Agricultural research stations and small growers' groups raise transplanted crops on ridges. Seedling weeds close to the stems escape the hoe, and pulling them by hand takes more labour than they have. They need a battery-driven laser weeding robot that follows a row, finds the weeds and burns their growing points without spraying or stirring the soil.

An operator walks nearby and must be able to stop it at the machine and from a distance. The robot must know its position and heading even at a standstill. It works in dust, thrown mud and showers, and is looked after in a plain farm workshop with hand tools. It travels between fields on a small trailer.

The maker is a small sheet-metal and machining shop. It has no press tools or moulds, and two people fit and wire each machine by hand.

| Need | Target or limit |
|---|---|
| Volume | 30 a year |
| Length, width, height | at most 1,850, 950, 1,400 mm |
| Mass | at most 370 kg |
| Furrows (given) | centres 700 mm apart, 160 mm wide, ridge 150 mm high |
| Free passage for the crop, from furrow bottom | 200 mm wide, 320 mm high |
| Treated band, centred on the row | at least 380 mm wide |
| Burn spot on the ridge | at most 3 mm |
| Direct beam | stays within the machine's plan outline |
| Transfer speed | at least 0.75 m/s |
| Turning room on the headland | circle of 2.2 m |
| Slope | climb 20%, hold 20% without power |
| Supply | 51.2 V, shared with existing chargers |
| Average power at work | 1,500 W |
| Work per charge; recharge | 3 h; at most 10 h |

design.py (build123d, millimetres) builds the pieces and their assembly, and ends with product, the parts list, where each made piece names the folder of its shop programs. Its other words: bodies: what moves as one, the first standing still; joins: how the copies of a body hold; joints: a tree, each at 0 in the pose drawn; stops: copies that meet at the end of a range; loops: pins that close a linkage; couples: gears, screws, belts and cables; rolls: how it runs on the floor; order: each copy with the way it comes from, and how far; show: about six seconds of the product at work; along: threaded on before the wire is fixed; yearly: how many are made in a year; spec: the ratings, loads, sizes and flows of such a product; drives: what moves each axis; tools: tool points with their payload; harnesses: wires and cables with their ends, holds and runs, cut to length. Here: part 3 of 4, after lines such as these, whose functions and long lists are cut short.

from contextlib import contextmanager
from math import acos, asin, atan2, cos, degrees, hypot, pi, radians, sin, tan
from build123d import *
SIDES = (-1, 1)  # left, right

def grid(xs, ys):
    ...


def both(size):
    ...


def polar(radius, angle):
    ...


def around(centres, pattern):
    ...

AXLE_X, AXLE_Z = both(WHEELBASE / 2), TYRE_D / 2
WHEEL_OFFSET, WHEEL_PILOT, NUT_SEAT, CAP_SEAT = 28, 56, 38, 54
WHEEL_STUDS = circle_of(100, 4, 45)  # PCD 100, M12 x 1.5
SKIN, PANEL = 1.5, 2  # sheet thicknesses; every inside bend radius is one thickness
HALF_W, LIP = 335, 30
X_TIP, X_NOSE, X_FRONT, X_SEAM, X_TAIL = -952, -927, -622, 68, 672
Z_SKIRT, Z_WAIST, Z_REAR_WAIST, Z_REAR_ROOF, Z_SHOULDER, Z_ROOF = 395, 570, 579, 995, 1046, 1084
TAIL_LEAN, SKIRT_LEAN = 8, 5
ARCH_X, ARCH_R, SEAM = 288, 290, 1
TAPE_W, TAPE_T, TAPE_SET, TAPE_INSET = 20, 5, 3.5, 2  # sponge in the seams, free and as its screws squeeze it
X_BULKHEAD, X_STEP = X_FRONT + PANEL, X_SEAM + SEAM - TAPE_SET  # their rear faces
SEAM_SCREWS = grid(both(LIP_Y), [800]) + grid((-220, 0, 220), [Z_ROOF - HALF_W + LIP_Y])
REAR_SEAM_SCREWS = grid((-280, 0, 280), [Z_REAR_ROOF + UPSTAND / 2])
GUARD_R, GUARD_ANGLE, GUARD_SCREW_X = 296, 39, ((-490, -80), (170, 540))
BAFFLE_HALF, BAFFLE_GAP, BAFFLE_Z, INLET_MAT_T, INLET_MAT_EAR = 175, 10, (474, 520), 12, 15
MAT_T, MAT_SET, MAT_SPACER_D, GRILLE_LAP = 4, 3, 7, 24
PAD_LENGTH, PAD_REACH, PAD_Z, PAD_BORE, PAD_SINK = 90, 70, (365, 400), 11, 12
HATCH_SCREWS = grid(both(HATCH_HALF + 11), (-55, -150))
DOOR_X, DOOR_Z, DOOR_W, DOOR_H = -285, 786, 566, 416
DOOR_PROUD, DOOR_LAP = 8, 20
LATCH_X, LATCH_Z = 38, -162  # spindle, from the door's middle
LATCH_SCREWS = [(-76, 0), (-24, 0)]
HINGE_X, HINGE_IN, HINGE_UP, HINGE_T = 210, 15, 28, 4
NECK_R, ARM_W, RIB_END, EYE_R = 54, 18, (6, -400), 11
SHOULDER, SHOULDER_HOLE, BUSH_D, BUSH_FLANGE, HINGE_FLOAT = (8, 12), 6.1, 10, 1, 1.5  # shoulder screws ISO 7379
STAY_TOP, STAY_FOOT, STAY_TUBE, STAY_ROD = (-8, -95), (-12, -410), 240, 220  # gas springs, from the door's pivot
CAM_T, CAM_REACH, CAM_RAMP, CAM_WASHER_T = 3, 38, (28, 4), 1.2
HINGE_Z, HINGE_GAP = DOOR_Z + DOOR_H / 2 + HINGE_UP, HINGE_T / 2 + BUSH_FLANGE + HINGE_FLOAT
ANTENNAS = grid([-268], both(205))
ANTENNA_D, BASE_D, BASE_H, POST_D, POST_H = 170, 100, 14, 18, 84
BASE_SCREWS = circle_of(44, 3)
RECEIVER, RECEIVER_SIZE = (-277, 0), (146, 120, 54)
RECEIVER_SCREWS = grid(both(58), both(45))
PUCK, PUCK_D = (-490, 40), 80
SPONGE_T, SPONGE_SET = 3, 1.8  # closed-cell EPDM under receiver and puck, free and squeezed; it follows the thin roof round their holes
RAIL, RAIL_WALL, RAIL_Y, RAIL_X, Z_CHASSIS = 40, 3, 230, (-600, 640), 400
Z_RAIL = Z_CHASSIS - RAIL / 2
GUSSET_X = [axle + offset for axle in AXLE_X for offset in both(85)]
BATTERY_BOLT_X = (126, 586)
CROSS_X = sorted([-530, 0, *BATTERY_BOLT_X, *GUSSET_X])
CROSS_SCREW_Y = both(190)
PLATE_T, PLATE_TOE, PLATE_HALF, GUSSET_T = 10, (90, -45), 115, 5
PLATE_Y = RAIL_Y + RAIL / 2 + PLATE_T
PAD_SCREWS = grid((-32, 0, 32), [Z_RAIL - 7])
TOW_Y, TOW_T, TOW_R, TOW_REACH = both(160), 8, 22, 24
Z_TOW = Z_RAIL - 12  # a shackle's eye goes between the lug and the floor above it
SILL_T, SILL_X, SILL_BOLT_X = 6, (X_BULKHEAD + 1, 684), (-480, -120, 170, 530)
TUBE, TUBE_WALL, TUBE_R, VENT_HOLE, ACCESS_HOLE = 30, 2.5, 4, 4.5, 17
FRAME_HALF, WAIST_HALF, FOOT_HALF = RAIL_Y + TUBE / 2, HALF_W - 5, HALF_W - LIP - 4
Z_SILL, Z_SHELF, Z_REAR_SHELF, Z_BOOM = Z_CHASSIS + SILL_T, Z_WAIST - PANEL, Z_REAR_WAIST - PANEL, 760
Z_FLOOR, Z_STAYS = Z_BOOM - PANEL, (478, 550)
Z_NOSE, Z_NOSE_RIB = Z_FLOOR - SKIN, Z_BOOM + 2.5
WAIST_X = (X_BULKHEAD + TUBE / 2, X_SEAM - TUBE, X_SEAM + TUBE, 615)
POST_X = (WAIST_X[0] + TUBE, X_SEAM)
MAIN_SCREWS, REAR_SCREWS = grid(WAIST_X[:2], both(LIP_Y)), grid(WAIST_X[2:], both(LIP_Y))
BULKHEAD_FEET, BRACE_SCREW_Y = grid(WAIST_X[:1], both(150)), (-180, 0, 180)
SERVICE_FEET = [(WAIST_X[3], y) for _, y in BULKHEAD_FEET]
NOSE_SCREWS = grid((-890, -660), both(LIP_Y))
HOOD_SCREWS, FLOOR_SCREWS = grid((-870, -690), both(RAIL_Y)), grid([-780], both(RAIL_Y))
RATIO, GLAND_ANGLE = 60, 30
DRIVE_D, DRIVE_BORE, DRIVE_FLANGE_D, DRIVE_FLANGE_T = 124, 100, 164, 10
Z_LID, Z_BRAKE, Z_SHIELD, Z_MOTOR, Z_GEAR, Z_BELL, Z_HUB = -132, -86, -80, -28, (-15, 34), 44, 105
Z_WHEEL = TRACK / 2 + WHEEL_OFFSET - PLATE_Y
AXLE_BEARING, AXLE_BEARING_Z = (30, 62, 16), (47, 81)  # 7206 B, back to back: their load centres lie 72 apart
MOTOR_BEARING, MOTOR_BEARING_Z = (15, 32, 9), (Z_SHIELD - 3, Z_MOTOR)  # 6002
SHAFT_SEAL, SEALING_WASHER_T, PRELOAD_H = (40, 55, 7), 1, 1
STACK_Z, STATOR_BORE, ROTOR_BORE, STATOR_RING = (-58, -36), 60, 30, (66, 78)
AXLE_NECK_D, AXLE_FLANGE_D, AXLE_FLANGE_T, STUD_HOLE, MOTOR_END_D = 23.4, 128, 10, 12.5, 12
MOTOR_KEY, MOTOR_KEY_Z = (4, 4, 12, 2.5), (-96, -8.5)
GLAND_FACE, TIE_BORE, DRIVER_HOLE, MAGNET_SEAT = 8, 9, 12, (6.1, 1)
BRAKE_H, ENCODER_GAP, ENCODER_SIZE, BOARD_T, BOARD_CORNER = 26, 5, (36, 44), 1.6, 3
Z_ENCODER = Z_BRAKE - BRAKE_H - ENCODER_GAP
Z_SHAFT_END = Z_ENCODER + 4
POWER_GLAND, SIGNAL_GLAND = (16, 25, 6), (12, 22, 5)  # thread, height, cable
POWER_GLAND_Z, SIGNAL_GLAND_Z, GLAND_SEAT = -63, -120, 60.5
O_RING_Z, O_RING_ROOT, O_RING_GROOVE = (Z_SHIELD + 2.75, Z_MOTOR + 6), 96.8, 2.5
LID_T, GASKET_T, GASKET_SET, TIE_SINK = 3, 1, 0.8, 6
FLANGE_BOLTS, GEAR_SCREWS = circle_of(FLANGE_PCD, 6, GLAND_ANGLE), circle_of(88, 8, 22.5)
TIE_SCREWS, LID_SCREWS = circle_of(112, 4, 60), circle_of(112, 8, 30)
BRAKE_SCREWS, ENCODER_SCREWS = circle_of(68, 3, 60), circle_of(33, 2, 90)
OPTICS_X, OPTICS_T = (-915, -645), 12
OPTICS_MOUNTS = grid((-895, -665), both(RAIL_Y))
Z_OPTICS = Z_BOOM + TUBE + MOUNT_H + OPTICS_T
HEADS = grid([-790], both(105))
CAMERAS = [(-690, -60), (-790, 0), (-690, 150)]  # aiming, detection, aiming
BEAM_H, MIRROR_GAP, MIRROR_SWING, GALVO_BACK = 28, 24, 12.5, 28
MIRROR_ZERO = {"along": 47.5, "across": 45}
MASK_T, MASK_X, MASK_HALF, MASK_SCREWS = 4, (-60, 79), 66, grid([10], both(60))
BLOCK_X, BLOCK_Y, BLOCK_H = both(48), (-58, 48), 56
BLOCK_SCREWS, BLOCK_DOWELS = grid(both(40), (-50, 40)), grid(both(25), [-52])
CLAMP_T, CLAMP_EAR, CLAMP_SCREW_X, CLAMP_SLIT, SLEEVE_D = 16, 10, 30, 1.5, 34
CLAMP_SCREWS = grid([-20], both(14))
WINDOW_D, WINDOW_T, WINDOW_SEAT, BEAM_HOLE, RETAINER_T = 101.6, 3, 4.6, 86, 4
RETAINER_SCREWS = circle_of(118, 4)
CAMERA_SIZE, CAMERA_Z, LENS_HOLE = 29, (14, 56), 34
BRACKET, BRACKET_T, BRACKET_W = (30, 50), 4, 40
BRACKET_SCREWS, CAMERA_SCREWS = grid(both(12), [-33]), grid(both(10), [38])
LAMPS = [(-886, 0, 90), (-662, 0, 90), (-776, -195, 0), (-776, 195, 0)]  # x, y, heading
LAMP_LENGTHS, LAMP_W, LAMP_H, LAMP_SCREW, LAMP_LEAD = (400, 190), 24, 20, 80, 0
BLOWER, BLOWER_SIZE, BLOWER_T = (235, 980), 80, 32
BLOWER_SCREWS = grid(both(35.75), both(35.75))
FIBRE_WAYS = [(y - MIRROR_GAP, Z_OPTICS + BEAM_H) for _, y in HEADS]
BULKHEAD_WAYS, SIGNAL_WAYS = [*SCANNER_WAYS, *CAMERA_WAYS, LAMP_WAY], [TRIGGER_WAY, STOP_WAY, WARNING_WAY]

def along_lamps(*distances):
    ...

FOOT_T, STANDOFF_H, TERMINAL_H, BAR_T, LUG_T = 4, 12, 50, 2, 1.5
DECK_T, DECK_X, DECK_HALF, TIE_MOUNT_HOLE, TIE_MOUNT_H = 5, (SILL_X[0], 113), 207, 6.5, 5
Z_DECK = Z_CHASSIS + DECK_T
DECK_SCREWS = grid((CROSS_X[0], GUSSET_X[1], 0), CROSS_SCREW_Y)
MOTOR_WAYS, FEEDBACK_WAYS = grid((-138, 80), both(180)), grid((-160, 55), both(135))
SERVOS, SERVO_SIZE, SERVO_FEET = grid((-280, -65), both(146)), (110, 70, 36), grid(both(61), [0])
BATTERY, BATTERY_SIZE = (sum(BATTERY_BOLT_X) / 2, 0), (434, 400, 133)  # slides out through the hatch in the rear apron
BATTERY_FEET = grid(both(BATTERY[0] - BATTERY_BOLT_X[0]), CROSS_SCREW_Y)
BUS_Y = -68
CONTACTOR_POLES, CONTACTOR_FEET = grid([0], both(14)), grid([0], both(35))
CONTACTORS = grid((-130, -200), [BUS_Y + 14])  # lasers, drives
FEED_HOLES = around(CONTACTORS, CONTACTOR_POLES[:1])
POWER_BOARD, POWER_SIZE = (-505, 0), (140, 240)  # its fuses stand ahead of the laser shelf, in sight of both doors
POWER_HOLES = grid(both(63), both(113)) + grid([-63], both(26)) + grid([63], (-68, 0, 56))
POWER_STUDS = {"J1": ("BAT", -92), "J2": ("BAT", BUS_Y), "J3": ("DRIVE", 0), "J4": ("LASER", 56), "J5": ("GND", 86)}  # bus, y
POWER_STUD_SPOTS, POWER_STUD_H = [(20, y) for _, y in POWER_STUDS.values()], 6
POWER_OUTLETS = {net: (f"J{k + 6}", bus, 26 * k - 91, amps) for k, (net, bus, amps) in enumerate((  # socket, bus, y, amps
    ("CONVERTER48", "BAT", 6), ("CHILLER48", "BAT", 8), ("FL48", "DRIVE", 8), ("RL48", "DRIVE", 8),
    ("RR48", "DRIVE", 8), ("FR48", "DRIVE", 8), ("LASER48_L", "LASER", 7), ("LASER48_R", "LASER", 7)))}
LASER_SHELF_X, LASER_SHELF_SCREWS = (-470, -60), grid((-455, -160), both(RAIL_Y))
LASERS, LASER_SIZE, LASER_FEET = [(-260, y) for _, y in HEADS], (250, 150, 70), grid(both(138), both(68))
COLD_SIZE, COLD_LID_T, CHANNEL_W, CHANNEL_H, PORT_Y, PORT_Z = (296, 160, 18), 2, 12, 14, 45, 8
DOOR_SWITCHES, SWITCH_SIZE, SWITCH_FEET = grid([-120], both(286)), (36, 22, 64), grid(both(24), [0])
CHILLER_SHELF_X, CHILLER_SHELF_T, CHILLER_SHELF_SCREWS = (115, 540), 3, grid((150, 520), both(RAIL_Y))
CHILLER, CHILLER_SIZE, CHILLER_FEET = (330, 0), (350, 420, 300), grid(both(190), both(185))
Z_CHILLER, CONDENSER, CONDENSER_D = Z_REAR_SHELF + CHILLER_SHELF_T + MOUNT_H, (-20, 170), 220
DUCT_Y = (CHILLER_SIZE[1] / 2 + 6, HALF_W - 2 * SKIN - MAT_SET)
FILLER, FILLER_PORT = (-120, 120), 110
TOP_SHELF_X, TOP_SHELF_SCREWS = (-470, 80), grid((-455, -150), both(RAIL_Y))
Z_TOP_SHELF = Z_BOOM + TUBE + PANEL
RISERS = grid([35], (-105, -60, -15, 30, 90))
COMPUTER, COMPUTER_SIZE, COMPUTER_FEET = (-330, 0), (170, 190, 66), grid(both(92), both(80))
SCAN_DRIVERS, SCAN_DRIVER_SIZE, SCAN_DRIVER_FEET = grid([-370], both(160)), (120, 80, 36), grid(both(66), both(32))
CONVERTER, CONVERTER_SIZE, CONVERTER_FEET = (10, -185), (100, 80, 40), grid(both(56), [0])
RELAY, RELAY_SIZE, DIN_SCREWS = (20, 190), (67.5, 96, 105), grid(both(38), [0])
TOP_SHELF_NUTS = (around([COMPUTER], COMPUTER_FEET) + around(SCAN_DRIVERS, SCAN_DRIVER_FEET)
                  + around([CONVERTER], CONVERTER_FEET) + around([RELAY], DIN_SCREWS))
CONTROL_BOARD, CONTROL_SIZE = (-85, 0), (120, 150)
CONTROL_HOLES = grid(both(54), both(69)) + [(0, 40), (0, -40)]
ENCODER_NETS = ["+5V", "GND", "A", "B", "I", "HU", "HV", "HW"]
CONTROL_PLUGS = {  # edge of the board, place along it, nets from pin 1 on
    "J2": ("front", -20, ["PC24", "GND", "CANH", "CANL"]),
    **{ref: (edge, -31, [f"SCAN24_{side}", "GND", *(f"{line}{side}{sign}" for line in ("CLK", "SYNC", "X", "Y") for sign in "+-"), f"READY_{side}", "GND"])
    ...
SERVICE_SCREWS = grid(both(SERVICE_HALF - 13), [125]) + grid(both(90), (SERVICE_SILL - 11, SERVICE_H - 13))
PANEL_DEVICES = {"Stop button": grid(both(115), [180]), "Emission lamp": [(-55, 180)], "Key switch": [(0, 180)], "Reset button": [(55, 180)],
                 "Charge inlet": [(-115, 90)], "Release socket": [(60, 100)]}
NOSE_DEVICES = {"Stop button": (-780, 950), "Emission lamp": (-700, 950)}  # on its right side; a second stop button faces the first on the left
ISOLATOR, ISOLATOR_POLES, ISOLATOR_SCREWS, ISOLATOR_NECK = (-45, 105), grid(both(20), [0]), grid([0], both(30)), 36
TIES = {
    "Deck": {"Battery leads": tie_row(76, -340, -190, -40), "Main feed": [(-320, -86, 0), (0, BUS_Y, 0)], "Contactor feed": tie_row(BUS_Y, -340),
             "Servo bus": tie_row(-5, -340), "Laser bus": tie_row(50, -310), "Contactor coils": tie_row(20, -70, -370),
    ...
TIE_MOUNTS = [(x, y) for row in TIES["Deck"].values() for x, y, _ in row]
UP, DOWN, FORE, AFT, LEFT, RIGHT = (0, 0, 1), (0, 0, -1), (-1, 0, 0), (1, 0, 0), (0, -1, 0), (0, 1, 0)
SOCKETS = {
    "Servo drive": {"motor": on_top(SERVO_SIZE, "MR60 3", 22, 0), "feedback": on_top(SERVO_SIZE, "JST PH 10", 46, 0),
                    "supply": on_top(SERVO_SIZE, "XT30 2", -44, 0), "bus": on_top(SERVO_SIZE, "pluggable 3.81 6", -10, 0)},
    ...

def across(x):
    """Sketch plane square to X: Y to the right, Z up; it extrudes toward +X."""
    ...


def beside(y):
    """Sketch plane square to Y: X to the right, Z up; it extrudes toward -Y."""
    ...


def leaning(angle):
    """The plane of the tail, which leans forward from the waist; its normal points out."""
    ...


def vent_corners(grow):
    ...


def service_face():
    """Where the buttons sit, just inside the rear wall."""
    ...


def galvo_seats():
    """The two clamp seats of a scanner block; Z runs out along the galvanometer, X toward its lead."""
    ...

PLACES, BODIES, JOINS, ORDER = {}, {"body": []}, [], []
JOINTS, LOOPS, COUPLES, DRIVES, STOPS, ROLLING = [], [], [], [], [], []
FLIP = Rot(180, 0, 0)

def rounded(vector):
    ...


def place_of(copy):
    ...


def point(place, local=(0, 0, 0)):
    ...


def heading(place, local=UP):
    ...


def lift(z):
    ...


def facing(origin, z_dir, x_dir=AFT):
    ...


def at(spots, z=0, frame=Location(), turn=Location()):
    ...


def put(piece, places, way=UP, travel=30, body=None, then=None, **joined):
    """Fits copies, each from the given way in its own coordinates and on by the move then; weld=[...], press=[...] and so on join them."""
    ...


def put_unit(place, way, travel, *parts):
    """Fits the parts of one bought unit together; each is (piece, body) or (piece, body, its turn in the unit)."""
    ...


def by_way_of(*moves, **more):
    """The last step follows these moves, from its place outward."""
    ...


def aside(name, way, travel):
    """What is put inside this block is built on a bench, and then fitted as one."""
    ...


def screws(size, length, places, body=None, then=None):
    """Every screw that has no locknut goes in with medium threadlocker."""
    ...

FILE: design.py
def waist_screws(spots, z):
    """From below, into a waist tube whose top is at z; those over a jacking pad come in by the wheel arch."""
    for x, y in spots:
        way_in = (0, 0, -250) if abs(x) > PAD_LENGTH / 2 else (-110 - x, 0, -125)
        put("Body screw M5x12", Pos(x, y, z - TUBE_WALL) * FLIP, travel=70, then=way_in)


def rivet_nuts(size, places, tube):
    put(f"Rivet nut M{size}", places, crimp=[tube])  # set after coating


def pad_seat(side):
    return Rot(0, 0, 90 - 90 * side) * Pos(0, RAIL_Y + RAIL / 2, 0)


def guard_screws(side, xs, top, out=0):
    return [facing((x, side * (FRAME_HALF + out), top - TUBE / 2), (0, side, 0)) for x in xs]


def mount(piece, spots, z, feet, size=4, length=8):
    """A bought unit with the screws of its foot plate."""
    copies = put(piece, at(spots, z))
    screws(size, length, at(around(spots, feet), z + FOOT_T))
    return copies


def panel_devices(piece, places, sheet):
    put(piece, places, travel=45)
    put("Panel nut", [place * lift(-sheet) * FLIP for place in places], travel=45)


def weld_chassis():
    rails = put("Rail", Pos(0, -RAIL_Y, Z_RAIL))
    members = dict(zip(CROSS_X, put("Cross member", at(grid(CROSS_X, [0]), Z_RAIL), weld=rails)))  # MIG, in a jig
    rails += put("Rail", Pos(0, RAIL_Y, Z_RAIL), RIGHT, weld=members.values())
    for y, rail in zip(both(RAIL_Y), rails):
        put("Crush tube", at(grid(SILL_BOLT_X, [y]), Z_CHASSIS - RAIL), travel=45, weld=[rail])  # ground flush
    for axle in AXLE_X:
        for side, rail in zip(SIDES, rails):
            y = side * (PLATE_Y - PLATE_T)
            plate = put("Drive plate", facing((axle, y, AXLE_Z), (0, side, 0), (-side, 0, 0)), weld=[rail])
            for x in (x for x in GUSSET_X if x * axle > 0):
                put("Gusset", facing((x, y, Z_CHASSIS - RAIL), (-side, 0, 0), (0, -side, 0)), LEFT, weld=[*plate, rail, members[x]])
    for x, end in zip((CROSS_X[0], CROSS_X[-1]), SIDES):
        put("Tow lug", at(grid([x + end * RAIL / 2], TOW_Y), Z_TOW, turn=Rot(0, 0, 90 - 90 * end)), AFT, 100, weld=[members[x]])
    for x, y in DECK_SCREWS + grid(BATTERY_BOLT_X, CROSS_SCREW_Y):
        rivet_nuts(6, Pos(x, y, Z_CHASSIS), members[x])
    for side, rail in zip(SIDES, rails):
        rivet_nuts(6, at(PAD_SCREWS, 0, pad_seat(side) * beside(0).location, FLIP), rail)


def build_drive(corner, drive):
    """One wheel drive: bearings, axle, reducer, motor, brake and encoder, stacked from the inboard end."""
    wheel, rotor, inboard = f"{corner} wheel", f"{corner} rotor", heading(drive, DOWN)
    with aside(f"{corner} drive", DOWN, 160):
        hub = put("Hub housing", drive)
        rings = []
        for z in AXLE_BEARING_Z[::-1]:
            outer, inner = put_unit(drive * lift(z), DOWN, 130, ("Axle bearing outer", None), ("Axle bearing inner", wheel))
            JOINS.append([outer, hub[0], "press"])
            if not rings:
                between = drive * lift(AXLE_BEARING_Z[0] + AXLE_BEARING[2])
                put("Bearing spacer", between, DOWN, 120, wheel)
                put("Outer spacer", between, DOWN, 120)
            rings.append(inner)
        put("Circlip", drive * lift(AXLE_BEARING_Z[0] - 2), DOWN, 90)
        put("Shaft seal", drive * lift(Z_HUB - SHAFT_SEAL[2]), press=hub)
        with aside(f"{corner} axle", heading(drive), 110):
            axle = put("Axle", drive, body=wheel)
            put("Wheel stud", at(WHEEL_STUDS, Z_WHEEL - AXLE_FLANGE_T, drive), DOWN, 40, wheel, press=axle)
        JOINS.extend([inner, axle[0], "press"] for inner in rings)
        put("Locknut", drive * lift(AXLE_BEARING_Z[0]) * FLIP, travel=80, body=wheel)
        _, carrier, sun = put_unit(drive, DOWN, 70, ("Reducer case", None), ("Reducer carrier", wheel), ("Reducer sun", rotor))
        put("Sealing washer", at(GEAR_SCREWS, Z_BELL, drive), travel=100)
        screws(6, 20, at(GEAR_SCREWS, Z_BELL + SEALING_WASHER_T, drive))
        with aside(f"{corner} motor", inboard, 40):
            housing = put("Motor housing", drive)
            put("Spigot O-ring", drive * lift(O_RING_Z[1]))
            tail_key, nose_key = [drive * Pos(MOTOR_END_D / 2 - MOTOR_KEY[3], 0, z) for z in MOTOR_KEY_Z]
            bearing = lambda z, travel: put_unit(drive * lift(z), DOWN, travel, ("Motor bearing outer", None), ("Motor bearing inner", rotor))
            outer, inner = bearing(MOTOR_BEARING_Z[1], 70)  # pressed in by its outer ring
            stator = put("Motor stator", drive, DOWN, 60, glue=housing)
            with aside(f"{corner} spindle", inboard, 90):  # on a guide foil in the air gap, while a sleeve backs that inner ring from the front
                spindle = put("Motor shaft", drive, body=rotor)
                magnets = put("Motor rotor", drive, DOWN, 80, rotor, glue=spindle)
                _, tail = bearing(MOTOR_BEARING_Z[0], 45)
                put("Motor key", tail_key, AFT, 10, rotor, press=spindle)
                put("Encoder magnet", drive * lift(Z_SHAFT_END + MAGNET_SEAT[1]) * FLIP, body=rotor, glue=spindle)
            put("Motor key", nose_key, AFT, 70, rotor, press=spindle)
            JOINS.extend([race, seat[0], "press"] for race, seat in ((outer, housing), (inner, spindle), (tail, spindle)))
        with aside(f"{corner} end shield", inboard, 50):
            put("Brake housing", drive)
            put("Spigot O-ring", drive * lift(O_RING_Z[0]))
            put("Preload washer", drive * lift(MOTOR_BEARING_Z[0] - PRELOAD_H))  # the tail bearing floats on it
        screws(5, 110, at(TIE_SCREWS, Z_LID + TIE_SINK, drive, FLIP))
        put_unit(drive * lift(Z_BRAKE), DOWN, 50, ("Brake body", None), ("Brake disc", rotor))
        screws(4, 35, at(BRAKE_SCREWS, Z_BRAKE - BRAKE_H, drive, FLIP))
        put("Encoder spacer", drive * lift(Z_ENCODER), DOWN)
        put("Encoder board", drive * lift(Z_ENCODER) * FLIP)
        screws(3, 12, at(ENCODER_SCREWS, Z_ENCODER - BOARD_T, drive, FLIP))
        put("Power gland", drive * facing((GLAND_SEAT, 0, POWER_GLAND_Z), AFT, RIGHT))
        put("Signal gland", drive * facing((GLAND_SEAT, 0, SIGNAL_GLAND_Z), AFT, RIGHT))
    screws(8, 20, sorted(at(FLANGE_BOLTS, DRIVE_FLANGE_T, drive), key=lambda place: place.position.Z)[2:])
    JOINTS.extend({"name": body, "type": "hinge", "on": "body", "moves": body, "at": point(drive, (0, 0, z)), "axis": LEFT}
                  for body, z in ((wheel, AXLE_BEARING_Z[1]), (rotor, Z_MOTOR)))
    COUPLES.append({"follows": rotor, "drive": wheel, "ratio": RATIO, "between": [sun, carrier], "unit": True})
    # 2.4 Nm rated at 2000 rpm through 60:1 at 90%; the servo drive limits the peak. A turn on the spot takes about 110 Nm.
    DRIVES.append({"joint": wheel, "by": stator + magnets, "rated": 130, "peak": 240, "speed": 200, "brake": True})


def fit_lower_bay():
    with aside("deck", UP, 40):
        deck = put("Deck", lift(Z_CHASSIS))
        put("Standoff", at(around([POWER_BOARD], POWER_HOLES), Z_CHASSIS), DOWN, press=deck)
        put("Motor grommet", at(MOTOR_WAYS, Z_CHASSIS))
        put("Feedback grommet", at(FEEDBACK_WAYS, Z_CHASSIS))
        put("Tie mount", at(TIE_MOUNTS, Z_DECK), press=deck)
    screws(6, 16, at(DECK_SCREWS, Z_DECK))
    mount("Servo drive", SERVOS, Z_DECK, SERVO_FEET)
    mount("Contactor", CONTACTORS, Z_DECK, CONTACTOR_FEET)
    studs, top = around([POWER_BOARD], POWER_STUD_SPOTS), Z_CHASSIS + STANDOFF_H + BOARD_T
    with aside("power board", UP, 30):
        put("Power stud", at(studs, top), solder=put("Power board", at([POWER_BOARD], top - BOARD_T)))
    screws(3, 8, at(around([POWER_BOARD], POWER_HOLES), top))
    put("Battery tray", lift(Z_CHASSIS))
    put("Shoulder screw", at(around([BATTERY], BATTERY_FEET[:2]), Z_CHASSIS + PANEL))
    terminals = Z_DECK + TERMINAL_H
    put("Feed bar", lift(terminals))
    put("Locknut M8", at(FEED_HOLES[:1], terminals + BAR_T) + at(FEED_HOLES[1:], terminals + BAR_T + LUG_T)
        + at(around(CONTACTORS, CONTACTOR_POLES[1:]), terminals + LUG_T))
    put("Locknut M5", at(studs, top + POWER_STUD_H + LUG_T))


def close_drive(drive):
    put("Lid gasket", drive * lift(Z_LID - GASKET_T), DOWN)
    put("Drive lid", drive * lift(Z_LID - GASKET_SET - LID_T), DOWN)
    screws(4, 12, at(LID_SCREWS, Z_LID - GASKET_SET - LID_T, drive, FLIP))


def fit_upper_frame():
    with aside("upper frame", UP, 250):
        ladders, booms, rails = [], [], []
        for y in both(RAIL_Y):
            with aside(f"{'left' if y < 0 else 'right'} side frame", (0, y / RAIL_Y, 0), 130):
                sill = put("Sill", Pos(0, y, Z_CHASSIS))
                posts = put("Post", at(grid(POST_X, [y]), Z_SILL), weld=sill)
                rear = put("Rear post", Pos(WAIST_X[3], y, Z_SILL), weld=sill)
                booms += put("Boom", Pos(0, y, Z_BOOM + TUBE / 2), weld=posts)
            ladders.append([posts[0], posts[1], posts[1], rear[0], posts[0]])
            if y < 0:
                tops = (Z_SHELF, Z_SHELF, Z_REAR_SHELF, Z_REAR_SHELF)
                tubes = put("Waist tube", [Pos(x, 0, z - TUBE / 2) for x, z in zip(WAIST_X, tops)], RIGHT, 130)
                tubes += put("Brace", Pos(WAIST_X[0], 0, Z_BOOM - TUBE / 2), RIGHT, 40)
        JOINS.extend([tube, post, "weld"] for ladder in ladders for tube, post in zip(tubes, ladder))
        for y, ladder in zip(both(RAIL_Y), ladders):
            side = y / RAIL_Y
            rails.append(put("Front waist rail", Pos(0, y, Z_SHELF - TUBE / 2), (0, side, 0), 130, weld=[ladder[0], tubes[1]])
                         + put("Rear waist rail", Pos(0, y, Z_REAR_SHELF - TUBE / 2), UP, 40, weld=tubes[2:4]))
            put("Skirt stay", [facing((POST_X[1], side * FRAME_HALF, z), (0, side, 0)) for z in Z_STAYS], travel=100, weld=[ladder[1]])
        rivet_nuts(5, at(grid(BRACE_SCREW_Y, [Z_BOOM - TUBE / 2]), 0, across(X_BULKHEAD).location, FLIP), tubes[4])
        for side, boom, pair in zip(SIDES, booms, rails):
            on_side = lambda spots: [(x, y) for x, y in spots if y * side > 0]
            rivet_nuts(6, at(on_side(OPTICS_MOUNTS), Z_BOOM + TUBE), boom)
            rivet_nuts(5, at(on_side(TOP_SHELF_SCREWS), Z_BOOM + TUBE) + at(on_side(HOOD_SCREWS + FLOOR_SCREWS), Z_BOOM, turn=FLIP), boom)
            for rail, xs, top, shelf in zip(pair, GUARD_SCREW_X, (Z_SHELF, Z_REAR_SHELF), (LASER_SHELF_SCREWS, CHILLER_SHELF_SCREWS)):
                rivet_nuts(5, at(on_side(shelf), top) + guard_screws(side, xs, top), rail)
        rivet_nuts(5, at(BULKHEAD_FEET, Z_SHELF), tubes[0])
        rivet_nuts(5, at(SERVICE_FEET, Z_REAR_SHELF), tubes[3])
    bolts = grid(SILL_BOLT_X, both(RAIL_Y))
    for y in both(RAIL_Y):
        put("Frame bolt", at(grid(SILL_BOLT_X, [y]), Z_SILL), travel=70, then=(0, y, 0))
    put("Washer M10", at(bolts, Z_CHASSIS - RAIL, turn=FLIP))
    put("Locknut M10", at(bolts, Z_CHASSIS - RAIL - 2, turn=FLIP))
    for number, y in enumerate(both((DECK_HALF + RAIL_Y - RAIL / 2) / 2), 1):
        put("Sill seal", Pos(0, y, Z_SILL - DECK_T), travel=35, then=(-1400, 0, 0), glue=[f"Sill-{number}"])


def fit_guards():
    """With deck, tray and aprons they close the lower bay against what the tyres throw."""
    for end, x, xs, top in zip(("Front", "Rear"), AXLE_X, GUARD_SCREW_X, (Z_SHELF, Z_REAR_SHELF)):
        for side, hand in zip(SIDES, HANDS):
            with aside(f"{end.lower()} {hand} guard", (0, side, 0), 130):
                wall = put(f"{end} guard {hand}", Location())
                put(f"{end} guard hood", facing((x, side * (FRAME_HALF + SKIN), AXLE_Z), (0, side, 0), (-side, 0, 0)), travel=100, weld=wall)  # TIG stitches
                if end == "Front":
                    inside = Pos(x, side * FRAME_HALF, 0) * Rot(0, 0, 90 + 90 * side)
                    put("Inlet baffle", inside, RIGHT, weld=wall)
                    put("Inlet mat", inside * beside((BAFFLE_GAP + INLET_MAT_T) / 2).location, RIGHT, 90)
            put("Button screw M5x12", guard_screws(side, xs, top, SKIN))
    for seat in map(pad_seat, SIDES):
        put("Jacking pad", seat, RIGHT)
        screws(6, 70, at(PAD_SCREWS, 0, seat * beside(PAD_REACH - PAD_SINK).location, FLIP))


def fit_front_wall():
    with aside("front skirt", FORE, 750):
        apron = put("Front apron", Location())
        put("Front skirt left", Location(), LEFT, weld=apron)  # TIG, ground flush
        put("Front skirt right", Location(), RIGHT, weld=apron)
    wall = across(X_BULKHEAD - SKIN).location
    with aside("bulkhead", FORE, 340):
        bulkhead = put("Bulkhead", Location())
        put("Bulkhead grommet", at(BULKHEAD_WAYS, 0, wall))
        put("Signal grommet", at(SIGNAL_WAYS, 0, wall))
        put("Fibre grommet", at(FIBRE_WAYS, 0, wall))
        put("Main seam tape", wall * lift(SKIN), glue=bulkhead)
        put("Nose seam tape", wall * lift(-TAPE_T), DOWN, glue=bulkhead)
        put("Blower", at([BLOWER], SKIN, wall))
        screws(4, 8, at(around([BLOWER], BLOWER_SCREWS), 0, wall, FLIP))
    put("Button screw M5x12", at(grid(BRACE_SCREW_Y, [Z_BOOM - TUBE / 2]), 0, wall, FLIP))
    for x, y in BULKHEAD_FEET:
        put("Body screw M5x12", Pos(x, y, Z_WAIST + SKIN), then=(0, 2 * y, 0))

def fit_shelves():
    with aside("laser shelf", UP, 10):
        put("Laser shelf", lift(Z_SHELF))
        for hand, lid in zip(HANDS, at(LASERS, Z_SHELF + DECK_T)):
            plate = lid * lift(COLD_LID_T)
            with aside(f"{hand} cold plate", UP, 30):
                put("Cold plate", plate, braze=put("Cold plate lid", lid))
                put("Hose fitting", at(grid(both(PORT_Y), [PORT_Z]), 0, plate * across(COLD_SIZE[0] / 2).location))
        mount("Laser source", LASERS, Z_SHELF + DECK_T + COLD_LID_T + COLD_SIZE[2], LASER_FEET, 5, 30)
        mount("Door switch", DOOR_SWITCHES, Z_SHELF + DECK_T, SWITCH_FEET)
    by_way_of((0, 0, 15), (0, -650, 0))
    for x, y in LASER_SHELF_SCREWS:
        screws(5, 16, Pos(x, y, Z_SHELF + DECK_T), then=(0, y, 0))
    top = Z_REAR_SHELF + CHILLER_SHELF_T
    with aside("chiller shelf", UP, 30):
        put("Clinch nut M6", at(around([CHILLER], CHILLER_FEET), Z_REAR_SHELF, turn=FLIP), press=put("Chiller shelf", lift(Z_REAR_SHELF)))
    screws(5, 12, at(CHILLER_SHELF_SCREWS, top))
    put("Rubber mount", at(around([CHILLER], CHILLER_FEET), top))
    mount("Chiller", [CHILLER], Z_CHILLER, CHILLER_FEET, 6, 12)
    with aside("service panel", UP, 30):
        face = service_face().location
        panel = put("Service panel", Location())
        put("Clinch nut M5", at(SERVICE_SCREWS, -PANEL, face, FLIP), press=panel)
        put("Panel tape", face, glue=panel)
        for device, spots in PANEL_DEVICES.items():
            panel_devices(device, at(spots, 0, face), PANEL)
        put("Isolator", at([ISOLATOR], -PANEL, face), DOWN, 45)
        screws(4, 8, at(around([ISOLATOR], ISOLATOR_SCREWS), 0, face))
    put("Body screw M5x12", at(SERVICE_FEET, Z_REAR_WAIST))
    put("Locknut M8", at(around([ISOLATOR], ISOLATOR_POLES), -PANEL - TERMINAL_H - LUG_T, face, FLIP), then=(0, 0, 300))
    with aside("electronics shelf", UP, 30):
        under = Z_TOP_SHELF - PANEL
        shelf = put("Electronics shelf", lift(under))
        put("Standoff", at(around([CONTROL_BOARD], CONTROL_HOLES), under), DOWN, press=shelf)
        put("Clinch nut M4", at(TOP_SHELF_NUTS, under, turn=FLIP), press=shelf)
        put("Riser grommet", at(RISERS, under))
        put("Control board", at([CONTROL_BOARD], under + STANDOFF_H))
        screws(3, 8, at(around([CONTROL_BOARD], CONTROL_HOLES), under + STANDOFF_H + BOARD_T))
        mount("Computer", [COMPUTER], Z_TOP_SHELF, COMPUTER_FEET)
        mount("Scanner driver", SCAN_DRIVERS, Z_TOP_SHELF, SCAN_DRIVER_FEET)
        mount("Converter", [CONVERTER], Z_TOP_SHELF, CONVERTER_FEET)
        rail = put("DIN rail", at([RELAY], Z_TOP_SHELF))
        screws(4, 8, at(around([RELAY], DIN_SCREWS), Z_TOP_SHELF + 1))
        put("Safety relay", at([RELAY], Z_TOP_SHELF), snap=rail)
    screws(5, 12, at(TOP_SHELF_SCREWS, Z_TOP_SHELF))


def build_head(hand, head):
    """The beam comes in forward, is turned across by the first mirror and down by the second."""
    with aside(f"{hand} head", UP, 30):
        put("Scanner block", head)
        for (sweep, zero), seat in zip(MIRROR_ZERO.items(), galvo_seats()):
            body, clamp_at = f"{hand} mirror {sweep}", head * seat.location
            beam = abs(seat.to_local_coords(Vector(0, 0, BEAM_H)).Z)
            galvo = clamp_at * lift(GALVO_BACK - beam) * FLIP
            clamp = put("Galvo clamp", clamp_at)
            screws(4, 25, at(CLAMP_SCREWS, CLAMP_T, clamp_at))
            with aside(f"{hand} galvo {sweep}", heading(clamp_at), 90):
                stator, rotor = put_unit(galvo, UP, 30, ("Galvo stator", None), ("Galvo rotor", body, Rot(0, 0, zero)))
                put("Galvo sleeve", clamp_at, DOWN, 70, glue=[stator], clamp=clamp)
                put("Scan mirror", galvo * lift(GALVO_BACK) * Rot(0, 0, zero), body=body, glue=[rotor])
            screws(4, 20, clamp_at * facing((CLAMP_SCREW_X, CLAMP_EAR, CLAMP_T / 2), RIGHT))
            JOINTS.append({"name": body, "type": "hinge", "on": "body", "moves": body, "at": point(galvo), "axis": heading(galvo), "range": both(MIRROR_SWING)})
            DRIVES.append({"joint": body, "by": [stator, rotor], "rated": 0.06, "peak": 0.3, "speed": 3000})
        put("Collimator", head * facing((BLOCK_X[1], -MIRROR_GAP, BEAM_H), AFT, UP))
    screws(5, 65, at(BLOCK_SCREWS, BLOCK_H, head))


def fit_nose():
    with aside("nose floor", DOWN, 20):
        put("Clinch nut M5", at(NOSE_SCREWS, Z_BOOM), press=put("Nose floor", lift(Z_FLOOR)))
    by_way_of((0, 0, -4), (-340, 0, 0))
    put("Button screw M5x12", at(FLOOR_SCREWS, Z_FLOOR, turn=FLIP))
    with aside("lamp hood", DOWN, 30):
        put("Lamp hood", lift(Z_FLOOR))
        for x, y, turn in LAMPS:
            put("Long lamp" if turn else "Short lamp", Pos(x, y, Z_NOSE) * Rot(0, 0, turn), DOWN, 70)
        put("Beam mask", Pos(*HEADS[0], Z_NOSE) * FLIP, UP, 70)
        put("Beam mask", Pos(*HEADS[1], Z_NOSE - MASK_T), DOWN, 70)
        screws(4, 8, at(along_lamps(*both(LAMP_SCREW)) + around(HEADS, MASK_SCREWS), Z_FLOOR))
    put("Button screw M5x12", at(HOOD_SCREWS, Z_NOSE, turn=FLIP))
    put("Rubber mount", at(OPTICS_MOUNTS, Z_BOOM + TUBE))
    with aside("optical bench", UP, 30):
        under = Z_OPTICS - OPTICS_T
        put("Dowel", at(around(HEADS, BLOCK_DOWELS), Z_OPTICS - 10), press=put("Optical plate", lift(Z_OPTICS)))
        put("Window O-ring", at(HEADS, under + (WINDOW_T + WINDOW_SEAT) / 2), DOWN)
        put("Window", at(HEADS, under), DOWN)
        put("Window retainer", at(HEADS, under - RETAINER_T), DOWN)
        screws(4, 12, at(around(HEADS, RETAINER_SCREWS), under - RETAINER_T, turn=FLIP))
        for number, camera in enumerate(at(CAMERAS, Z_OPTICS), 1):
            with aside(f"camera {number}", UP, 30):
                put("Camera bracket", camera)
                put("Camera", camera, RIGHT)
                screws(3, 8, at(CAMERA_SCREWS, 0, camera * beside(-CAMERA_SIZE / 2 - BRACKET_T).location))
            screws(4, 12, at(BRACKET_SCREWS, BRACKET_T, camera))
        for hand, head in zip(HANDS, at(HEADS, Z_OPTICS)):
            build_head(hand, head)
    screws(6, 20, at(OPTICS_MOUNTS, Z_OPTICS))


def door_frame(side):
    """The middle of a doorway, and its two pivots."""
    frame = facing((DOOR_X, side * HALF_W, DOOR_Z), (0, side, 0), (-side, 0, 0))
    return frame, [frame * facing((x, HINGE_Z - DOOR_Z, -HINGE_IN), FORE, UP) for x in both(HINGE_X)]


def hinge_pin(side, seat, body=None):
    """A shoulder screw that stands on one face of a hinge plate, with its nut on the other."""
    out = (0, -side * 200, -500)
    put("Shoulder screw", seat, travel=25, body=body, then=out)
    put("Locknut M6", seat * lift(-HINGE_T) * FLIP, travel=8, body=body, then=out)


def fit_gas_spring(name, side, door, top, foot):
    """A pair gives 13 Nm at the open door, which asks 8.5; on the shut door they are past centre."""
    upper, lower = [Vector(point(seat, (0, 0, SHOULDER[1] / 2))) for seat in (top, foot)]
    line = facing(upper, upper - lower, (upper - lower).cross(Vector(AFT)))
    pair = put_unit(line, UP, 0, ("Gas spring tube", f"{name} tube"), ("Gas spring rod", f"{name} rod", lift(-(upper - lower).length)))
    by_way_of((0, -side * 150, 0), (0, 0, -500))
    hinge_pin(side, top, door)
    hinge_pin(side, foot)
    JOINTS.append({"name": f"{name} tube", "type": "hinge", "on": door, "moves": f"{name} tube", "at": rounded(upper), "axis": AFT})
    JOINTS.append({"name": f"{name} rod", "type": "slide", "on": f"{name} tube", "moves": f"{name} rod", "at": rounded(lower), "axis": heading(line, DOWN)})
    LOOPS.append({"between": [f"{name} rod", "body"], "at": rounded(lower), "axis": AFT})
    return pair


def hang_door(hand, side, shell):
    door, latch = f"{hand} door", f"{hand} latch"
    frame, pivots = door_frame(side)
    axis, outward = heading(pivots[0]), (Location(), FLIP)
    put("Door seal", frame, glue=shell)
    lock = frame * Pos(LATCH_X, LATCH_Z, DOOR_PROUD)
    with aside(door, heading(frame), 100):
        leaf = put("Door", frame, body=door)
        arms = put("Hinge arm", pivots, FORE, body=door, weld=leaf)
        for arm, pivot, turn in zip(arms, pivots, outward):
            put("Hinge bush", pivot * turn * lift(HINGE_T / 2), body=door, press=[arm])
        put("Door magnet", frame * Pos(side * (DOOR_X - DOOR_SWITCHES[0][0]), LATCH_Z, DOOR_PROUD - SKIN) * FLIP, body=door, glue=leaf)
        detent = put_unit(lock, UP, 30, ("Latch plate", door), ("Latch handle", latch))
        screws(4, 6, at(LATCH_SCREWS, -SKIN, lock, FLIP), door)
    by_way_of((0, 0, -62), (0, side * 120, 0), turn={"at": point(pivots[0]), "axis": axis, "angle": 90})
    cam = lock * lift(-DOOR_PROUD - SKIN - CAM_T)
    sill = (HINGE_IN - SKIN, HINGE_UP + DOOR_LAP)  # the doorway's top edge, from the pivot
    swing = round(90 + degrees(atan2(*sill) - asin(ARM_W / 2 / hypot(*sill))), 1)
    hinge = {"name": door, "type": "hinge", "on": "body", "moves": door, "at": point(pivots[0]), "axis": axis, "range": [0, swing], "after": {latch: 90}}
    JOINTS.append(hinge)
    for number, (pivot, turn) in enumerate(zip(pivots, outward), 1):
        hinge_pin(side, pivot * turn * lift(HINGE_GAP) * FLIP)
        ends = [pivot * Pos(spot) * turn * lift(HINGE_T / 2) for spot in (STAY_TOP, STAY_FOOT)]
        hinge["holds_by"] = fit_gas_spring(f"{hand} gas spring {number}", side, door, *ends)
    put("Latch cam", cam, DOWN, body=latch)
    put("Cam washer", cam * FLIP, body=latch)
    put("Button screw M5x12", cam * FLIP * lift(CAM_WASHER_T), travel=80, body=latch, then=(0, 0, -200))
    JOINTS.append({"name": latch, "type": "hinge", "on": door, "moves": latch, "at": point(lock), "axis": heading(lock, DOWN),
                   "range": [0, 90], "holds_by": detent})
    STOPS.append({"joint": door, "at": swing, "between": [arms[0], shell[0]]})


def fit_skins():
    front, nose = across(X_BULKHEAD + TAPE_SET).location, across(X_BULKHEAD - SKIN - TAPE_SET - PANEL).location
    with aside("main shell", UP, 520):
        shell = put("Main shell", Location())
        put("Clinch nut M5", at(MAIN_SCREWS, Z_WAIST + SKIN), press=shell)
        step = across(X_STEP).location
        with aside("shell rib", AFT, 30):
            rib = put("Shell rib", Location(), weld=shell)
            put("Clinch nut M5", at(REAR_SEAM_SCREWS, -SKIN, step, FLIP), press=rib)
        put("Front rib", front, DOWN, weld=shell)  # all four ribs are stitched, and their joints sealed
        for _, pivots in map(door_frame, SIDES):
            put("Hinge lug", [pivot * lift(z) for pivot, z in zip(pivots, (HINGE_GAP, -HINGE_GAP - HINGE_T))], FORE, weld=shell)  # on a jig bar
            put("Stay bracket", pivots, FORE, weld=shell)
        put("Rear seam tape", step, glue=rib)
        for hand, side in zip(HANDS, SIDES):
            hang_door(hand, side, shell)
        seated = Z_ROOF + GASKET_SET
        put("Antenna gasket", at(ANTENNAS, Z_ROOF))
        put("Antenna base", at(ANTENNAS, seated))
        for gasket, piece, spot in (("Receiver", "Receiver", RECEIVER), ("Puck", "Radio antenna", PUCK)):
            put(f"{gasket} gasket", at([spot], Z_ROOF + (SPONGE_SET - SPONGE_T) / 2))  # squeezed from both faces
            put(piece, at([spot], Z_ROOF + SPONGE_SET))
        screws(4, 8, at(around(ANTENNAS, BASE_SCREWS) + around([RECEIVER], RECEIVER_SCREWS) + [PUCK], Z_ROOF - SKIN, turn=FLIP))
        put("Antenna post", at(ANTENNAS, seated + BASE_H))
        put("Antenna", at(ANTENNAS, seated + BASE_H + POST_H))
    by_way_of((TAPE_T, 0, 0), (0, 0, 520))  # it is lowered clear of the sponge, and slid against it
    with aside("nose", FORE, 340):
        cover = put("Nose cover", Location())
        put("Nose face", Location(), FORE, weld=cover)
        with aside("nose rib", AFT, 30):
            put("Clinch nut M5", at(SEAM_SCREWS, 0, nose, FLIP), press=put("Nose rib", nose, weld=cover))
        for device, (x, z) in NOSE_DEVICES.items():
            panel_devices(device, [facing((x, HALF_W, z), RIGHT)], SKIN)
        x, z = NOSE_DEVICES["Stop button"]
        panel_devices("Stop button", [facing((x, -HALF_W, z), LEFT)], SKIN)
    for (y, z), seat in zip(SEAM_SCREWS, at(SEAM_SCREWS, PANEL, front)):  # they draw both front seams shut, before the covers are screwed down
        put("Body screw M5x20", seat)
        by_way_of((40, 0, 0), (0, -y / 2, Z_REAR_ROOF - 60 - z), (1400, 0, 0))
    waist_screws(MAIN_SCREWS, Z_SHELF)
    put("Body screw M5x12", at(NOSE_SCREWS, Z_NOSE, turn=FLIP))


def fit_tail():
    skirt, tail, front = leaning(SKIRT_LEAN).location, leaning(TAIL_LEAN).location, across(X_SEAM + SEAM).location
    with aside("rear skirt", AFT, 650):
        apron = put("Rear apron", skirt)
        put("Rear skirt left", Location(), LEFT, weld=apron)
        put("Rear skirt right", Location(), RIGHT, weld=apron)
        put("Clinch nut M5", at(HATCH_SCREWS, -PANEL, skirt, FLIP), press=apron)
    put("Battery", at([BATTERY], Z_CHASSIS + PANEL), AFT, 600)
    screws(6, 16, at(around([BATTERY], BATTERY_FEET[2:]), Z_CHASSIS + PANEL + FOOT_T))
    with aside("battery hatch", AFT, 30):
        put("Hatch tape", skirt * lift(TAPE_SET - TAPE_T), DOWN, glue=put("Battery hatch", skirt * lift(TAPE_SET)))
    put("Body screw M5x12", at(HATCH_SCREWS, TAPE_SET + PANEL, skirt))
    with aside("rear housing", AFT, 650):
        housing = put("Rear housing", Location())
        put("Clinch nut M5", at(REAR_SCREWS, Z_REAR_WAIST + SKIN), press=housing)
        put("Rear wall", tail, weld=housing)
        put("Rear rib", front, DOWN, weld=housing)
        studs = vent_corners(GRILLE_LAP / 2)
        for hand, side, turn, inward in zip(HANDS, SIDES, (FLIP, Location()), (DOWN, UP)):
            layer = lambda depth, t=0: beside(side * (HALF_W - depth - t / 2) + t / 2).location
            put("Clinch stud", at(studs, 0, layer(0), turn), DOWN, press=housing)
            put("Filter mat", layer(SKIN, MAT_T), inward)
            put("Mat spacer", at(studs, 0, layer(SKIN), turn))
            with aside(f"{hand} air duct", (0, -side, 0), 30):
                mouth = (CHILLER[0] + CONDENSER[0], side * DUCT_Y[1], Z_CHILLER + CONDENSER[1])
                put("Air duct", facing(mouth, (0, -side, 0)), weld=put("Filter grille", layer(SKIN + MAT_SET, SKIN)))  # TIG tacks
            put("Locknut M4", at(studs, 0, layer(2 * SKIN + MAT_SET), turn))
        put("Filler plug", at(around([CHILLER], [FILLER]), Z_REAR_ROOF - SKIN))
    put("Body screw M5x12", at(REAR_SEAM_SCREWS, PANEL, front) + at(SERVICE_SCREWS, 0, tail))
    waist_screws(REAR_SCREWS, Z_REAR_SHELF)


def fit_wheel(corner, drive):
    body, middle = f"{corner} wheel", drive * lift(Z_WHEEL - WHEEL_OFFSET)
    wheel, tyre = put_unit(middle, UP, 150, ("Wheel", body), ("Tyre", body))
    put("Wheel nut", at(WHEEL_STUDS, NUT_SEAT, middle), body=body)
    put("Hub cap", middle * lift(CAP_SEAT), body=body, snap=[wheel])
    ROLLING.append([body, tyre])


HANDS = ("left", "right")
CORNERS = {f"{end} {hand}": facing((x, side * PLATE_Y, AXLE_Z), (0, side, 0), (-x / abs(x) * cos(radians(GLAND_ANGLE)), 0, sin(radians(GLAND_ANGLE))))
           for end, x in zip(("front", "rear"), AXLE_X) for hand, side in zip(HANDS, SIDES)}  # the glands point up toward the middle

weld_chassis()
for corner, drive in CORNERS.items():
    build_drive(corner, drive)
fit_lower_bay()
for drive in CORNERS.values():
    close_drive(drive)
fit_upper_frame()
fit_guards()
fit_front_wall()
fit_shelves()
fit_nose()
fit_skins()
fit_tail()
for corner, drive in CORNERS.items():
    fit_wheel(corner, drive)


# ---------------------------------------------------------------- wiring, hoses and fibres
# Rails
#   BAT    51.2 V, 60 A: battery, isolator with 80 A trip; feeds converter (6 A), chiller (8 A) and both contactors
#   DRIVE  51.2 V, 32 A: contactor 2; four servo drives, each behind a 15 A fuse
#   LASER  51.2 V, 14 A: contactor 1; two laser sources, each behind a 15 A fuse
#   +24V   24 V, 11 A: converter (15 A); fused on the control board for computer, scanners, lamps and auxiliaries
#   +5V    5 V, 20 mA: each servo drive, for its encoder; the cameras take 48 V from the computer's PoE ports
# Load, its driver, its cable
#   wheel motors (14 A, 26 A peak): servo drives, "motor";  brakes (24 V, 0.46 A) and encoders: servo drives, "feedback"
#   mirror motors and their position sensors: scanner drivers, "galvo";  lasers: control board, "Laser gates"
#   key, reset, emission lamp, brake release, chiller run and flow switch: control board, "Panel"
#   lamps, the cameras' shutters, blower and the nose's emission lamp: control board, "Lamps", "Trigger" and "Blower"
#   cameras and receiver: computer, "Camera" and "Receiver"
# Stop chain
#   Four buttons, two doors and the radio reach the safety relay: "Stop buttons", "Nose stop", "Door switches" and "Stop aerial".
#   A stop drops both contactors ("Contactor coils"), and by SAFE_A and SAFE_B the lasers' interlocks and the drives' safe torque off.
#   Only key and reset arm it again, and only if both contactors' mirror contacts have closed. It then charges DRIVE and LASER
#   through the power board's resistors, and closes the contactors half a second later. SAFE_B itself lights the emission lamps.
FREE_LENGTHS = {  # of each harness, from stop to stop
    "Contactor feed": [145, 145], "Servo bus": [150, 145], "Laser bus": [215, 175], "Main feed": [165, 335, 270, 135, 135, 135, 125],
    "Battery leads": [48, 145, 145, 155, 155, 330, 135, 135, 135, 125], "Charge lead": [240], "Laser supply left": [380], "Laser supply right": [305],
    "Chiller feed": [245, 125, 125, 125, 260], "Converter feed": [255, 125, 125, 125, 455], "Control supply": [155],
    "Front left motor": [43, 155, 215], "Front left feedback": [25, 30, 35, 145, 160], "Front left supply": [305],
    "Front right motor": [43, 155, 215], "Front right feedback": [25, 30, 35, 145, 160], "Front right supply": [305],
    "Rear left motor": [44, 205, 215], "Rear left feedback": [25, 30, 35, 225, 160], "Rear left supply": [250, 110, 105, 125],
    "Rear right motor": [44, 205, 215], "Rear right feedback": [25, 30, 35, 225, 160], "Rear right supply": [250, 110, 105, 125],
    "Relay supply": [90], "Stop buttons": [380, 135, 135, 135, 215, 370], "Nose stop": [230, 135, 140, 215, 290, 120, 140, 140, 290],
    "Door switches": [375, 130, 130, 125, 240, 255], "Contactor coils": [335, 205, 75, 140, 310, 65],
    "Panel": [120, 230, 135, 135, 135, 90, 130, 130, 155, 125, 70], "Drive bus": [345, 185, 275, 365, 275], "Laser gates": [200, 145, 210],
    "Computer supply": [115], "Scanner command left": [130, 113], "Scanner command right": [130, 113], "Blower": [195, 135, 140, 240, 200, 200],
    "Lamps": [195, 135, 140, 175, 80, 230, 105, 50, 330, 175, 70], "Galvo 1": [155, 270], "Galvo 2": [320, 265], "Galvo 3": [155, 275],
    "Galvo 4": [320, 265], "Camera 1": [130, 275], "Camera 2": [225, 275], "Camera 3": [130, 300], "Trigger": [90, 135, 140, 240, 95, 190, 220],
    "Fibre left": [370], "Fibre right": [370], "Hose 1": [245], "Hose 2": [245], "Hose 3": [245], "Hose 4": [245], "Antenna left": [305],
    "Antenna right": [305], "Radio antenna": [100], "Stop aerial": [135, 145, 145, 290], "Receiver": [220],
}
HARNESSES = []
POWER, CONTROL, RELAY_COPY = "Power board-1", "Control board-1", "Safety relay-1"
LOWER_BAY, UPPER_BAY, BENCH = "Feed bar-1", "@electronics shelf", "@optical bench"
CONTROL_NETS = {ref: nets for ref, (_, _, nets) in CONTROL_PLUGS.items()}
COLOURS = ("red", "black", "yellow", "green", "blue", "white", "orange", "brown", "violet", "grey", "pink", "black")
CORE_COLOURS = ("white", "brown", "green", "yellow", "grey", "pink", "blue", "red", "black", "violet", "grey-pink", "red-blue")  # DIN 47100


def end_on(copy, by, spot, out, row=None, **more):
    place = place_of(copy)
    return {"on": copy, "by": by, "at": point(place, spot), "out": heading(place, out), **({"row": heading(place, row)} if row else {}), **more}


def plug(copy, socket, **more):
    return end_on(copy, *SOCKETS[copy.rpartition("-")[0]][socket], **more)


def on_board(copy, ref, **more):
    return {"board": copy, "ref": ref, "keyed": "labels", **more}


def grip(copy, z):
    return {"by": copy, "at": point(place_of(copy), (0, 0, z)), "along": heading(place_of(copy))}


def ties(name, d):
    """The cable ties of a harness of that diameter, in turn."""
    tops = dict(zip(TIES, (Z_DECK + TIE_MOUNT_H, Z_SHELF + DECK_T, Z_REAR_SHELF + CHILLER_SHELF_T, Z_TOP_SHELF, Z_FLOOR)))
    found = [{"tie": f"Tie mount-{TIE_MOUNTS.index((x, y)) + 1}" if piece == "Deck" else f"{piece}-1",
              "at": [x, y, tops[piece] + d / 2], "along": rounded((*polar(1, turn), 0))}
             for piece, rows in TIES.items() for x, y, turn in rows.get(name, ())]
    return {f"t{k}": tie for k, tie in enumerate(found, 1)}


def in_wall(way):
    kind, ways = ("Signal", SIGNAL_WAYS) if way in SIGNAL_WAYS else ("Bulkhead", BULKHEAD_WAYS)
    return {"wall": grip(f"{kind} grommet-{ways.index(way) + 1}", SKIN / 2)}


def on_tube(y, face, d=4.4):
    """A tie round the cross tube under the risers."""
    off = (TUBE + d) / 2
    return {"tie": "Waist tube-2", "at": point(place_of("Waist tube-2"), (face[0] * off, y, face[2] * off)), "along": RIGHT}


def riser(number):
    """The way down through a grommet of the electronics shelf."""
    return [(*RISERS[number], Z_TOP_SHELF + 8), (*RISERS[number], Z_TOP_SHELF - 25)]


def harness(name, after, stops, *runs, **contents):
    """Stops are ends and holds. A run names them in turn, with points between; a pair (run, cover) is covered."""
    lengths, laid = iter(FREE_LENGTHS.get(name, ())), []
    for run in runs:
        way, *cover = run if isinstance(run, tuple) else (run,)
        via = [part for stop in way[:-1] for part in ((stop, next(lengths, 0)) if isinstance(stop, str) else (list(stop),))] + way[-1:]
        laid.append({"via": via, "cover": cover[0]} if cover else via)
    HARNESSES.append({"name": name, "after": after, "ends": {key: stop for key, stop in stops.items() if "along" not in stop},
                      "holds": {key: stop for key, stop in stops.items() if "along" in stop}, "runs": laid, **contents})


def link(name, after, first, last, *way, holds=(), cover=None, **contents):
    """A harness without branches."""
    run = ["a", *way, "b"]
    harness(name, after, {"a": first, "b": last, **dict(holds)}, (run, cover) if cover else run, **contents)


def ready_made(kind, d, **more):
    return [{"kind": kind, "d": d, "from": "a", "to": "b", **more}]


def pin_to_pin(nets, size, amps, colours=COLOURS):
    """The first two pins carry the given current, the rest are signals."""
    return [[net, f"a.{pin}", f"b.{pin}", f"{size} {colour}", amps if pin < 3 else 0.05] for pin, (net, colour) in enumerate(zip(nets, colours), 1)]


def twisted_pairs(d, nets, amps, loaded=(1, 2), ends=("a", "b")):
    """A screened data cable, pin to pin; the loaded pins carry the given current."""
    cores = [[net, str(pin), str(pin), colour, amps if pin in loaded else 0.05] for pin, (net, colour) in enumerate(zip(nets, CORE_COLOURS), 1)]
    return {"kind": f"{len(nets)}x0.25 screened twisted-pair cable", "d": d, "from": ends[0], "to": ends[1], "cores": cores}


def fan_out(nets, loads, size, amps, colours):
    """The pins of plug a, shared out evenly among the loads."""
    count = len(nets) // len(loads)
    return [[net, f"a.{k + 1}", f"{loads[k // count]}.{k % count + 1}", f"{size} {colours[k % len(colours)]}", amps] for k, net in enumerate(nets)]


def in_series(net, pin, contact, switches, colour):
    """From a pin of plug a through one contact of each switch, and back to the next pin."""
    pins = [f"a.{pin}", *(f"{switch}.{contact + k}" for switch in switches for k in (0, 1)), f"a.{pin + 1}"]
    return [[f"{net}{k}", first, second, f"AWG24 {colour}", 0.05] for k, (first, second) in enumerate(zip(pins[::2], pins[1::2]))]


def two_channels(name, *switches):
    return in_series(f"{name}_A", 1, 1, switches, "orange") + in_series(f"{name}_B", 3, 3, switches, "violet")


def supply_pair(net, amps):
    return pin_to_pin(("GND", net), "AWG16 silicone", amps, ("black", "red"))


def feed(name, after, net, load, lead_in, lead_out=(), cover=None):
    """From an outlet of the power board, along its ties."""
    (ref, _, _, amps), holds = POWER_OUTLETS[net], ties(name, 5.8)
    link(name, after, on_board(POWER, ref), load, *lead_in, *holds, *lead_out, holds=holds, cover=cover, wires=supply_pair(net, amps))


def wire_main_circuit():
    lug = lambda copy, pole, angle, z=TERMINAL_H: end_on(copy, "ring M8", (*pole, z), (*polar(1, angle), 0), UP)
    stud = lambda ref: end_on(f"Power stud-{list(POWER_STUDS).index(ref) + 1}", "ring M5", (0, 0, POWER_STUD_H), AFT, UP, after=LOWER_BAY)
    load, line = [end_on("Isolator-1", "ring M8", (*pole, -TERMINAL_H), LEFT, DOWN, after="@service panel") for pole in ISOLATOR_POLES]
    heavy = lambda net, amps: pin_to_pin([net], "16 mm2 silicone", amps)
    between_tubes = lambda y: [(X_SEAM, y, Z_SHELF - 70), (X_SEAM, y, Z_SHELF - 5)]
    for name, net, amps, first, last in (
            ("Contactor feed", "BAT", 46, lug("Contactor-2", CONTACTOR_POLES[0], 180, TERMINAL_H + BAR_T), stud("J2")),
            ("Servo bus", "DRIVE", 32, lug("Contactor-2", CONTACTOR_POLES[1], 165), stud("J3")),
            ("Laser bus", "LASER", 14, lug("Contactor-1", CONTACTOR_POLES[1], 120), stud("J4"))):
        link(name, LOWER_BAY, first, last, "t1", holds=ties(name, 7.6), wires=heavy(net, amps))
    holds = ties("Main feed", 7.6)
    link("Main feed", "Chiller shelf-1", stud("J1"), load,
         "t1", (-200, -90, 425), (-130, -90, 425), "t2", *between_tubes(BUS_Y), *list(holds)[2:], holds=holds, wires=heavy("BAT", 60))
    holds, socket = ties("Battery leads", 7.6), plug("Battery-1", "main", after="Battery-1", amps=120)  # the rating of its 16 mm2 contacts
    harness("Battery leads", "Chiller shelf-1",
            {"a": socket, "plus": line, "minus": stud("J5"), "y": {"at": [*socket["at"][:2], Z_SHELF - 40], "along": UP}, **holds},
            ["a", "y"], (["y", "plus"], "sleeve"), ["minus", "t1", "t2", "t3", *between_tubes(-12), *list(holds)[3:]],
            (["t7", (562, -12, 598), "y"], "sleeve"),  # both poles are sleeved behind the shelf, and this one is bowed clear of its edge
            wires=[["B+", "a.1", "plus.1", "16 mm2 silicone red", 60], ["GND", "a.2", "minus.1", "16 mm2 silicone black", 60]])
    link("Charge lead", "Battery-1", plug("Battery-1", "charge"), plug("Charge inlet-1", "contacts"), (570, -100, 600), wires=supply_pair("CHARGE", 12))
    past_shelf = lambda y: [(LASER_SHELF_X[0] - 30, y, Z_SHELF - 15)]
    onto_shelf = lambda y: [*past_shelf(y), (LASER_SHELF_X[0] - 20, y, Z_SHELF + 25)]  # in a bow, clear of its edge
    feed("Laser supply left", "@laser shelf", "LASER48_L", plug("Laser source-1", "supply", keyed="labels"), [(-570, 0, 510), *past_shelf(-60), (-460, -65, 630)])
    feed("Laser supply right", "@laser shelf", "LASER48_R", plug("Laser source-2", "supply", keyed="labels"), [*past_shelf(125), (-460, 140, 630)])
    feed("Chiller feed", "Chiller-1", "CHILLER48", plug("Chiller-1", "supply"), onto_shelf(0), cover="braid")
    feed("Converter feed", UPPER_BAY, "CONVERTER48", plug("Converter-1", "in", keyed="labels"), onto_shelf(-25),
         [(-10, -25, 650), *riser(0)[::-1], (35, -140, 875)], "braid")
    link("Control supply", UPPER_BAY, plug("Converter-1", "out", keyed="labels"), on_board(CONTROL, "J1"), (-38, -115, 875), wires=supply_pair("+24V", 11))


def wire_drive(number, corner):
    name, servo, net = corner.capitalize(), f"Servo drive-{number}", "".join(word[0] for word in corner.upper().split()) + "48"
    motor, feedback = plug(servo, "motor", fitted_in_place=True), plug(servo, "feedback", fitted_in_place=True)
    arch = lambda way, end, rise: ((way[0] + end["at"][0]) / 2, (way[1] + end["at"][1]) / 2, end["at"][2] + rise)
    under = lambda way: [(BATTERY_BOLT_X[0], way[1], Z_CHASSIS - RAIL - 25)] if "rear" in corner else []
    way = MOTOR_WAYS[number - 1]
    link(f"{name} motor", LOWER_BAY, end_on(f"Motor stator-{number}", "lead", (STATOR_RING[1] / 2, 0, POWER_GLAND_Z), AFT), motor,
         "gland", *under(way), "deck", arch(way, motor, 55), cover="shrink",
         holds={"gland": grip(f"Power gland-{number}", POWER_GLAND[1] - 4.5), "deck": grip(f"Motor grommet-{number}", DECK_T / 2)},
         wires=fan_out("UVW", ["b"], "AWG14 PTFE", 14, ("brown", "black", "grey")))
    way = FEEDBACK_WAYS[number - 1]
    harness(f"{name} feedback", LOWER_BAY,
            {"a": on_board(f"Encoder board-{number}", "J1"), "brake": end_on(f"Brake body-{number}", "lead", (24, 16, -BRAKE_H), DOWN), "b": feedback,
             "y": {"at": point(CORNERS[corner], (43, 0, SIGNAL_GLAND_Z)), "along": heading(CORNERS[corner], AFT)},
             "gland": grip(f"Signal gland-{number}", SIGNAL_GLAND[1] - 4.5), "deck": grip(f"Feedback grommet-{number}", DECK_T / 2)},
            ["a", "y"], ["brake", "y"], (["y", "gland", *under(way), "deck", arch(way, feedback, 40), "b"], "sleeve"),
            wires=pin_to_pin(ENCODER_NETS, "AWG26", 0.05) + [["BRAKE+", "brake.1", "b.9", "AWG26 violet", 0.46], ["BRAKE-", "brake.2", "b.10", "AWG26 grey", 0.46]])
    side = SIDES["right" in corner]
    ways = [[(-490, side * 45, 480), (-400, side * 105, 490)]] if "front" in corner else [[(-500, side * 25, 460), (-430, side * 100, 445)], [(-125, side * 120, 470)]]
    feed(f"{name} supply", LOWER_BAY, net, plug(servo, "supply", keyed="labels"), *ways)
